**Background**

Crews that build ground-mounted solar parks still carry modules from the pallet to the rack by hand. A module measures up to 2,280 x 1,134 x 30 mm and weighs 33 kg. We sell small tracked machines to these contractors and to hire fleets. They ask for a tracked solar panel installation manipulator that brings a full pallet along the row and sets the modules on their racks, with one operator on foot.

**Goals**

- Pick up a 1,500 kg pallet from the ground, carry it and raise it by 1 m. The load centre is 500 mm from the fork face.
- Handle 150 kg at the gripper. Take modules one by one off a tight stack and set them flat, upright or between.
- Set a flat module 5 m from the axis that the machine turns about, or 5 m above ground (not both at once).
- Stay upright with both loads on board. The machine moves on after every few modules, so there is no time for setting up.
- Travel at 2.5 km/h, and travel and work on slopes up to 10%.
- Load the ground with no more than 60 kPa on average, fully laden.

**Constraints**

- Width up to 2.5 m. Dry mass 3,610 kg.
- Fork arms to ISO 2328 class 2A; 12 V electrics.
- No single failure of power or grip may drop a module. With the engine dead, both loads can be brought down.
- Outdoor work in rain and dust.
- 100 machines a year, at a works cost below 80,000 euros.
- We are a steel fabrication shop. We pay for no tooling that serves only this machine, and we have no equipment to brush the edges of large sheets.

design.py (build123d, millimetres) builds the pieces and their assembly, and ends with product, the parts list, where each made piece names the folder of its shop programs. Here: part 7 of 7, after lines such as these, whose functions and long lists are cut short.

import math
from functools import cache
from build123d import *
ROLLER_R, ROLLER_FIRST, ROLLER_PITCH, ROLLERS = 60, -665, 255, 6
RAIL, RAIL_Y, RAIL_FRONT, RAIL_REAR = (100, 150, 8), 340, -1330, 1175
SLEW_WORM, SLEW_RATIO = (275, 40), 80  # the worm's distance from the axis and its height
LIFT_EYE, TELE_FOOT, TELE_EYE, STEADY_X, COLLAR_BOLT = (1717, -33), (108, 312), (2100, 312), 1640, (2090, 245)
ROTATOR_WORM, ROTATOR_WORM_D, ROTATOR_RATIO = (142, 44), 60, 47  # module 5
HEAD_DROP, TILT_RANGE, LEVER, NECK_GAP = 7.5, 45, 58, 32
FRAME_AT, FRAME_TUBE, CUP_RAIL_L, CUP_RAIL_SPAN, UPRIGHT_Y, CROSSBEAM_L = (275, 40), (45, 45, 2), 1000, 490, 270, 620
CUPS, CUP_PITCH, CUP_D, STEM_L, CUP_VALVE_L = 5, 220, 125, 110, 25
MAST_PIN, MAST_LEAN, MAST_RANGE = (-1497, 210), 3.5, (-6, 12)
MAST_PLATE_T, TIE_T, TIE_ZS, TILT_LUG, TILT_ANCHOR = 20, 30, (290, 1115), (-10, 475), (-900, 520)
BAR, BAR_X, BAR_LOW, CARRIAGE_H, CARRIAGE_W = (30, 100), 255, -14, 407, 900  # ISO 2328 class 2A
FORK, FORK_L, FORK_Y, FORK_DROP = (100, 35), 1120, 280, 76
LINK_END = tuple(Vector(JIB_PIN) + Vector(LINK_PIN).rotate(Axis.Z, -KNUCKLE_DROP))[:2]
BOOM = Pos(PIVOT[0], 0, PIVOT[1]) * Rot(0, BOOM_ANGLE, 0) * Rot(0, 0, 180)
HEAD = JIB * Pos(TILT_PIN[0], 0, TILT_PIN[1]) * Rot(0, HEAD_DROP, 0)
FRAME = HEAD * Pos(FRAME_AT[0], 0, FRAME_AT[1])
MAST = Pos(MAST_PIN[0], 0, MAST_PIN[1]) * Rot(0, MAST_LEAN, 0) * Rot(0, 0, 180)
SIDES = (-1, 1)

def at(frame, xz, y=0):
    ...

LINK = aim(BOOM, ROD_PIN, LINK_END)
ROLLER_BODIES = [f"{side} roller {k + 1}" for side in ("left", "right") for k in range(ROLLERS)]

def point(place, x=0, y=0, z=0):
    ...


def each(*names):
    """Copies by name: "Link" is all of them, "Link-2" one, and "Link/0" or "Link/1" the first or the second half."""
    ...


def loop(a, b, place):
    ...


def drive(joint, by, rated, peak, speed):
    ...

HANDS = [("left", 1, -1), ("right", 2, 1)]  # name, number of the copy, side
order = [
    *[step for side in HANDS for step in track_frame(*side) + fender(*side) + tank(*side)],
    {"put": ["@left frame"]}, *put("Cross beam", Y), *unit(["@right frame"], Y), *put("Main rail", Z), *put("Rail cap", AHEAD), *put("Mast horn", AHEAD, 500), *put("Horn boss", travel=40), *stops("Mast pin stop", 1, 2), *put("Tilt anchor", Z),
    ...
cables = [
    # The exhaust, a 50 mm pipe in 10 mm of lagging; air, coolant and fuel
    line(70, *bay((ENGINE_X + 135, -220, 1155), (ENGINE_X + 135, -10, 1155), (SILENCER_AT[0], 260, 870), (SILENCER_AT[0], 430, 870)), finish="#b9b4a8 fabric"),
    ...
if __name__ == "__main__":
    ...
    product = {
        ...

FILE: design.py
        "stops": [
            *[{"joint": "head tilt", "at": s * TILT_RANGE - HEAD_DROP, "between": ["Head rod-1", "Head barrel-1"]} for s in SIDES],
            *[{"joint": "mast tilt", "at": a - MAST_LEAN, "between": ["Tilt rod-1", "Tilt barrel-1"]} for a in MAST_RANGE],
        ],
        "loops": [
            loop("lift rod", "boom", at(BOOM, LIFT_EYE)), loop("link", "knuckle", at(BOOM, LINK_END)), loop("jib rod", "rocker", LINK), loop("head rod", "head", HEAD * Pos(0, 0, LEVER)),
            *[loop(f"{hand} tilt rod", "mast", at(MAST, TILT_LUG, -s * RAIL_Y)) for hand, _, s in HANDS],
        ],
        "couples": [
            *[{"follows": wheel, "drive": f"{hand} sprocket", "between": [copy, f"Sprocket-{n}"], "belt": f"Track-{n}"} for hand, n, _ in HANDS
              for wheel, copy in [(f"{hand} idler", f"Idler wheel-{n}"), (f"{hand} carrier roller", f"Carrier shell-{n}"), *zip(ROLLER_BODIES[(n - 1) * ROLLERS:], each(f"Roller shell/{n - 1}"))]],
            {"follows": "slew worm", "drive": "slew", "ratio": SLEW_RATIO, "between": ["Slew worm-1", "Slew ring-1"], "unit": True},
            {"follows": "rotator worm", "drive": "rotator", "ratio": ROTATOR_RATIO, "between": ["Rotator worm-1", "Rotator wheel-1"], "unit": True},
            {"follows": "inner boom", "drive": "telescope", "ratio": 1, "cable": True},
            {"follows": "carriage", "drive": "fork lift", "ratio": 1, "cable": True},
        ],
        "rolls": {"along": [-1, 0, 0], "wheels": [[f"{hand} sprocket", f"Sprocket-{n}"] for hand, n, _ in HANDS]},
        "drives": [
            *[drive(f"{hand} sprocket", [f"Travel motor-{n}", f"Travel hub-{n}"], 3500, 3900, 237) for hand, n, _ in HANDS],  # this torque in low gear, this speed in high
            drive("slew", ["Slew motor-1", "Slew motor shaft-1"], 4500, 5500, 9),
            drive("lift", ["Lift barrel-1", "Lift rod-1"], 43000, 48000, 4),
            drive("telescope", ["Telescope barrel-1", "Telescope rod-1"], 24000, 27000, 100),  # at its relief valve's 80 bar; it pulls in with 23 kN
            drive("jib", ["Jib barrel-1", "Jib rod-1"], 3600, 4000, 8),  # up to 70 degrees; at 95 the linkage gives 2600
            drive("rotator", ["Rotator motor-1", "Rotator motor shaft-1"], 1850, 2300, 10),
            drive("head tilt", ["Head barrel-1", "Head rod-1"], 890, 1000, 10),
            drive("mast tilt", ["Tilt barrel-1", "Tilt rod-1"], 26000, 30000, 3),  # both cylinders together
            drive("fork lift", ["Fork barrel-1", "Fork rod-1"], 49000, 55000, 75),
        ],
        "tools": [
            {"on": "Suction cup-3", "at": point(FRAME, FRAME_TUBE[0] / 2 + STEM_L + CUP_VALVE_L + 32), "payload_kg": 150},  # a fifth of what the cups hold lying flat, and two fifths on an upright pane
            {"on": "Fork-1", "at": point(MAST, BAR_X + BAR[0] + FORK[1] + 500, 0, BAR_LOW - FORK_DROP + FORK[1]), "payload_kg": 1500},
        ],
        "carries": [{"on": each("Fork"), "newtons": 14700}, {"on": each("Cup rail"), "newtons": 1470}],
        "cables": cables,
        "order": order,
        "show": [
            {"move": {"roll": 500, "fork lift": 75, "mast tilt": -MAST_LEAN}, "seconds": 1},
            {"move": {"lift": -46.5, "telescope": 260, "jib": 10, "head tilt": 28.5}, "seconds": 1.5},
            {"move": {"lift": -28}, "seconds": 0.7},
            {"move": {"slew": 85, "telescope": 900, "rotator": 30, "lift": -36, "jib": 12, "head tilt": 10}, "seconds": 1.8},
            {"move": {"slew": 0, "telescope": 0, "rotator": 0, "lift": 0, "jib": 0, "head tilt": 0, "fork lift": 0, "mast tilt": 0}, "seconds": 1.4},
            {"move": {"roll": 0}, "seconds": 0.4},
        ],
        "spec": {"grams": 3610000, "volts": 12},
    }
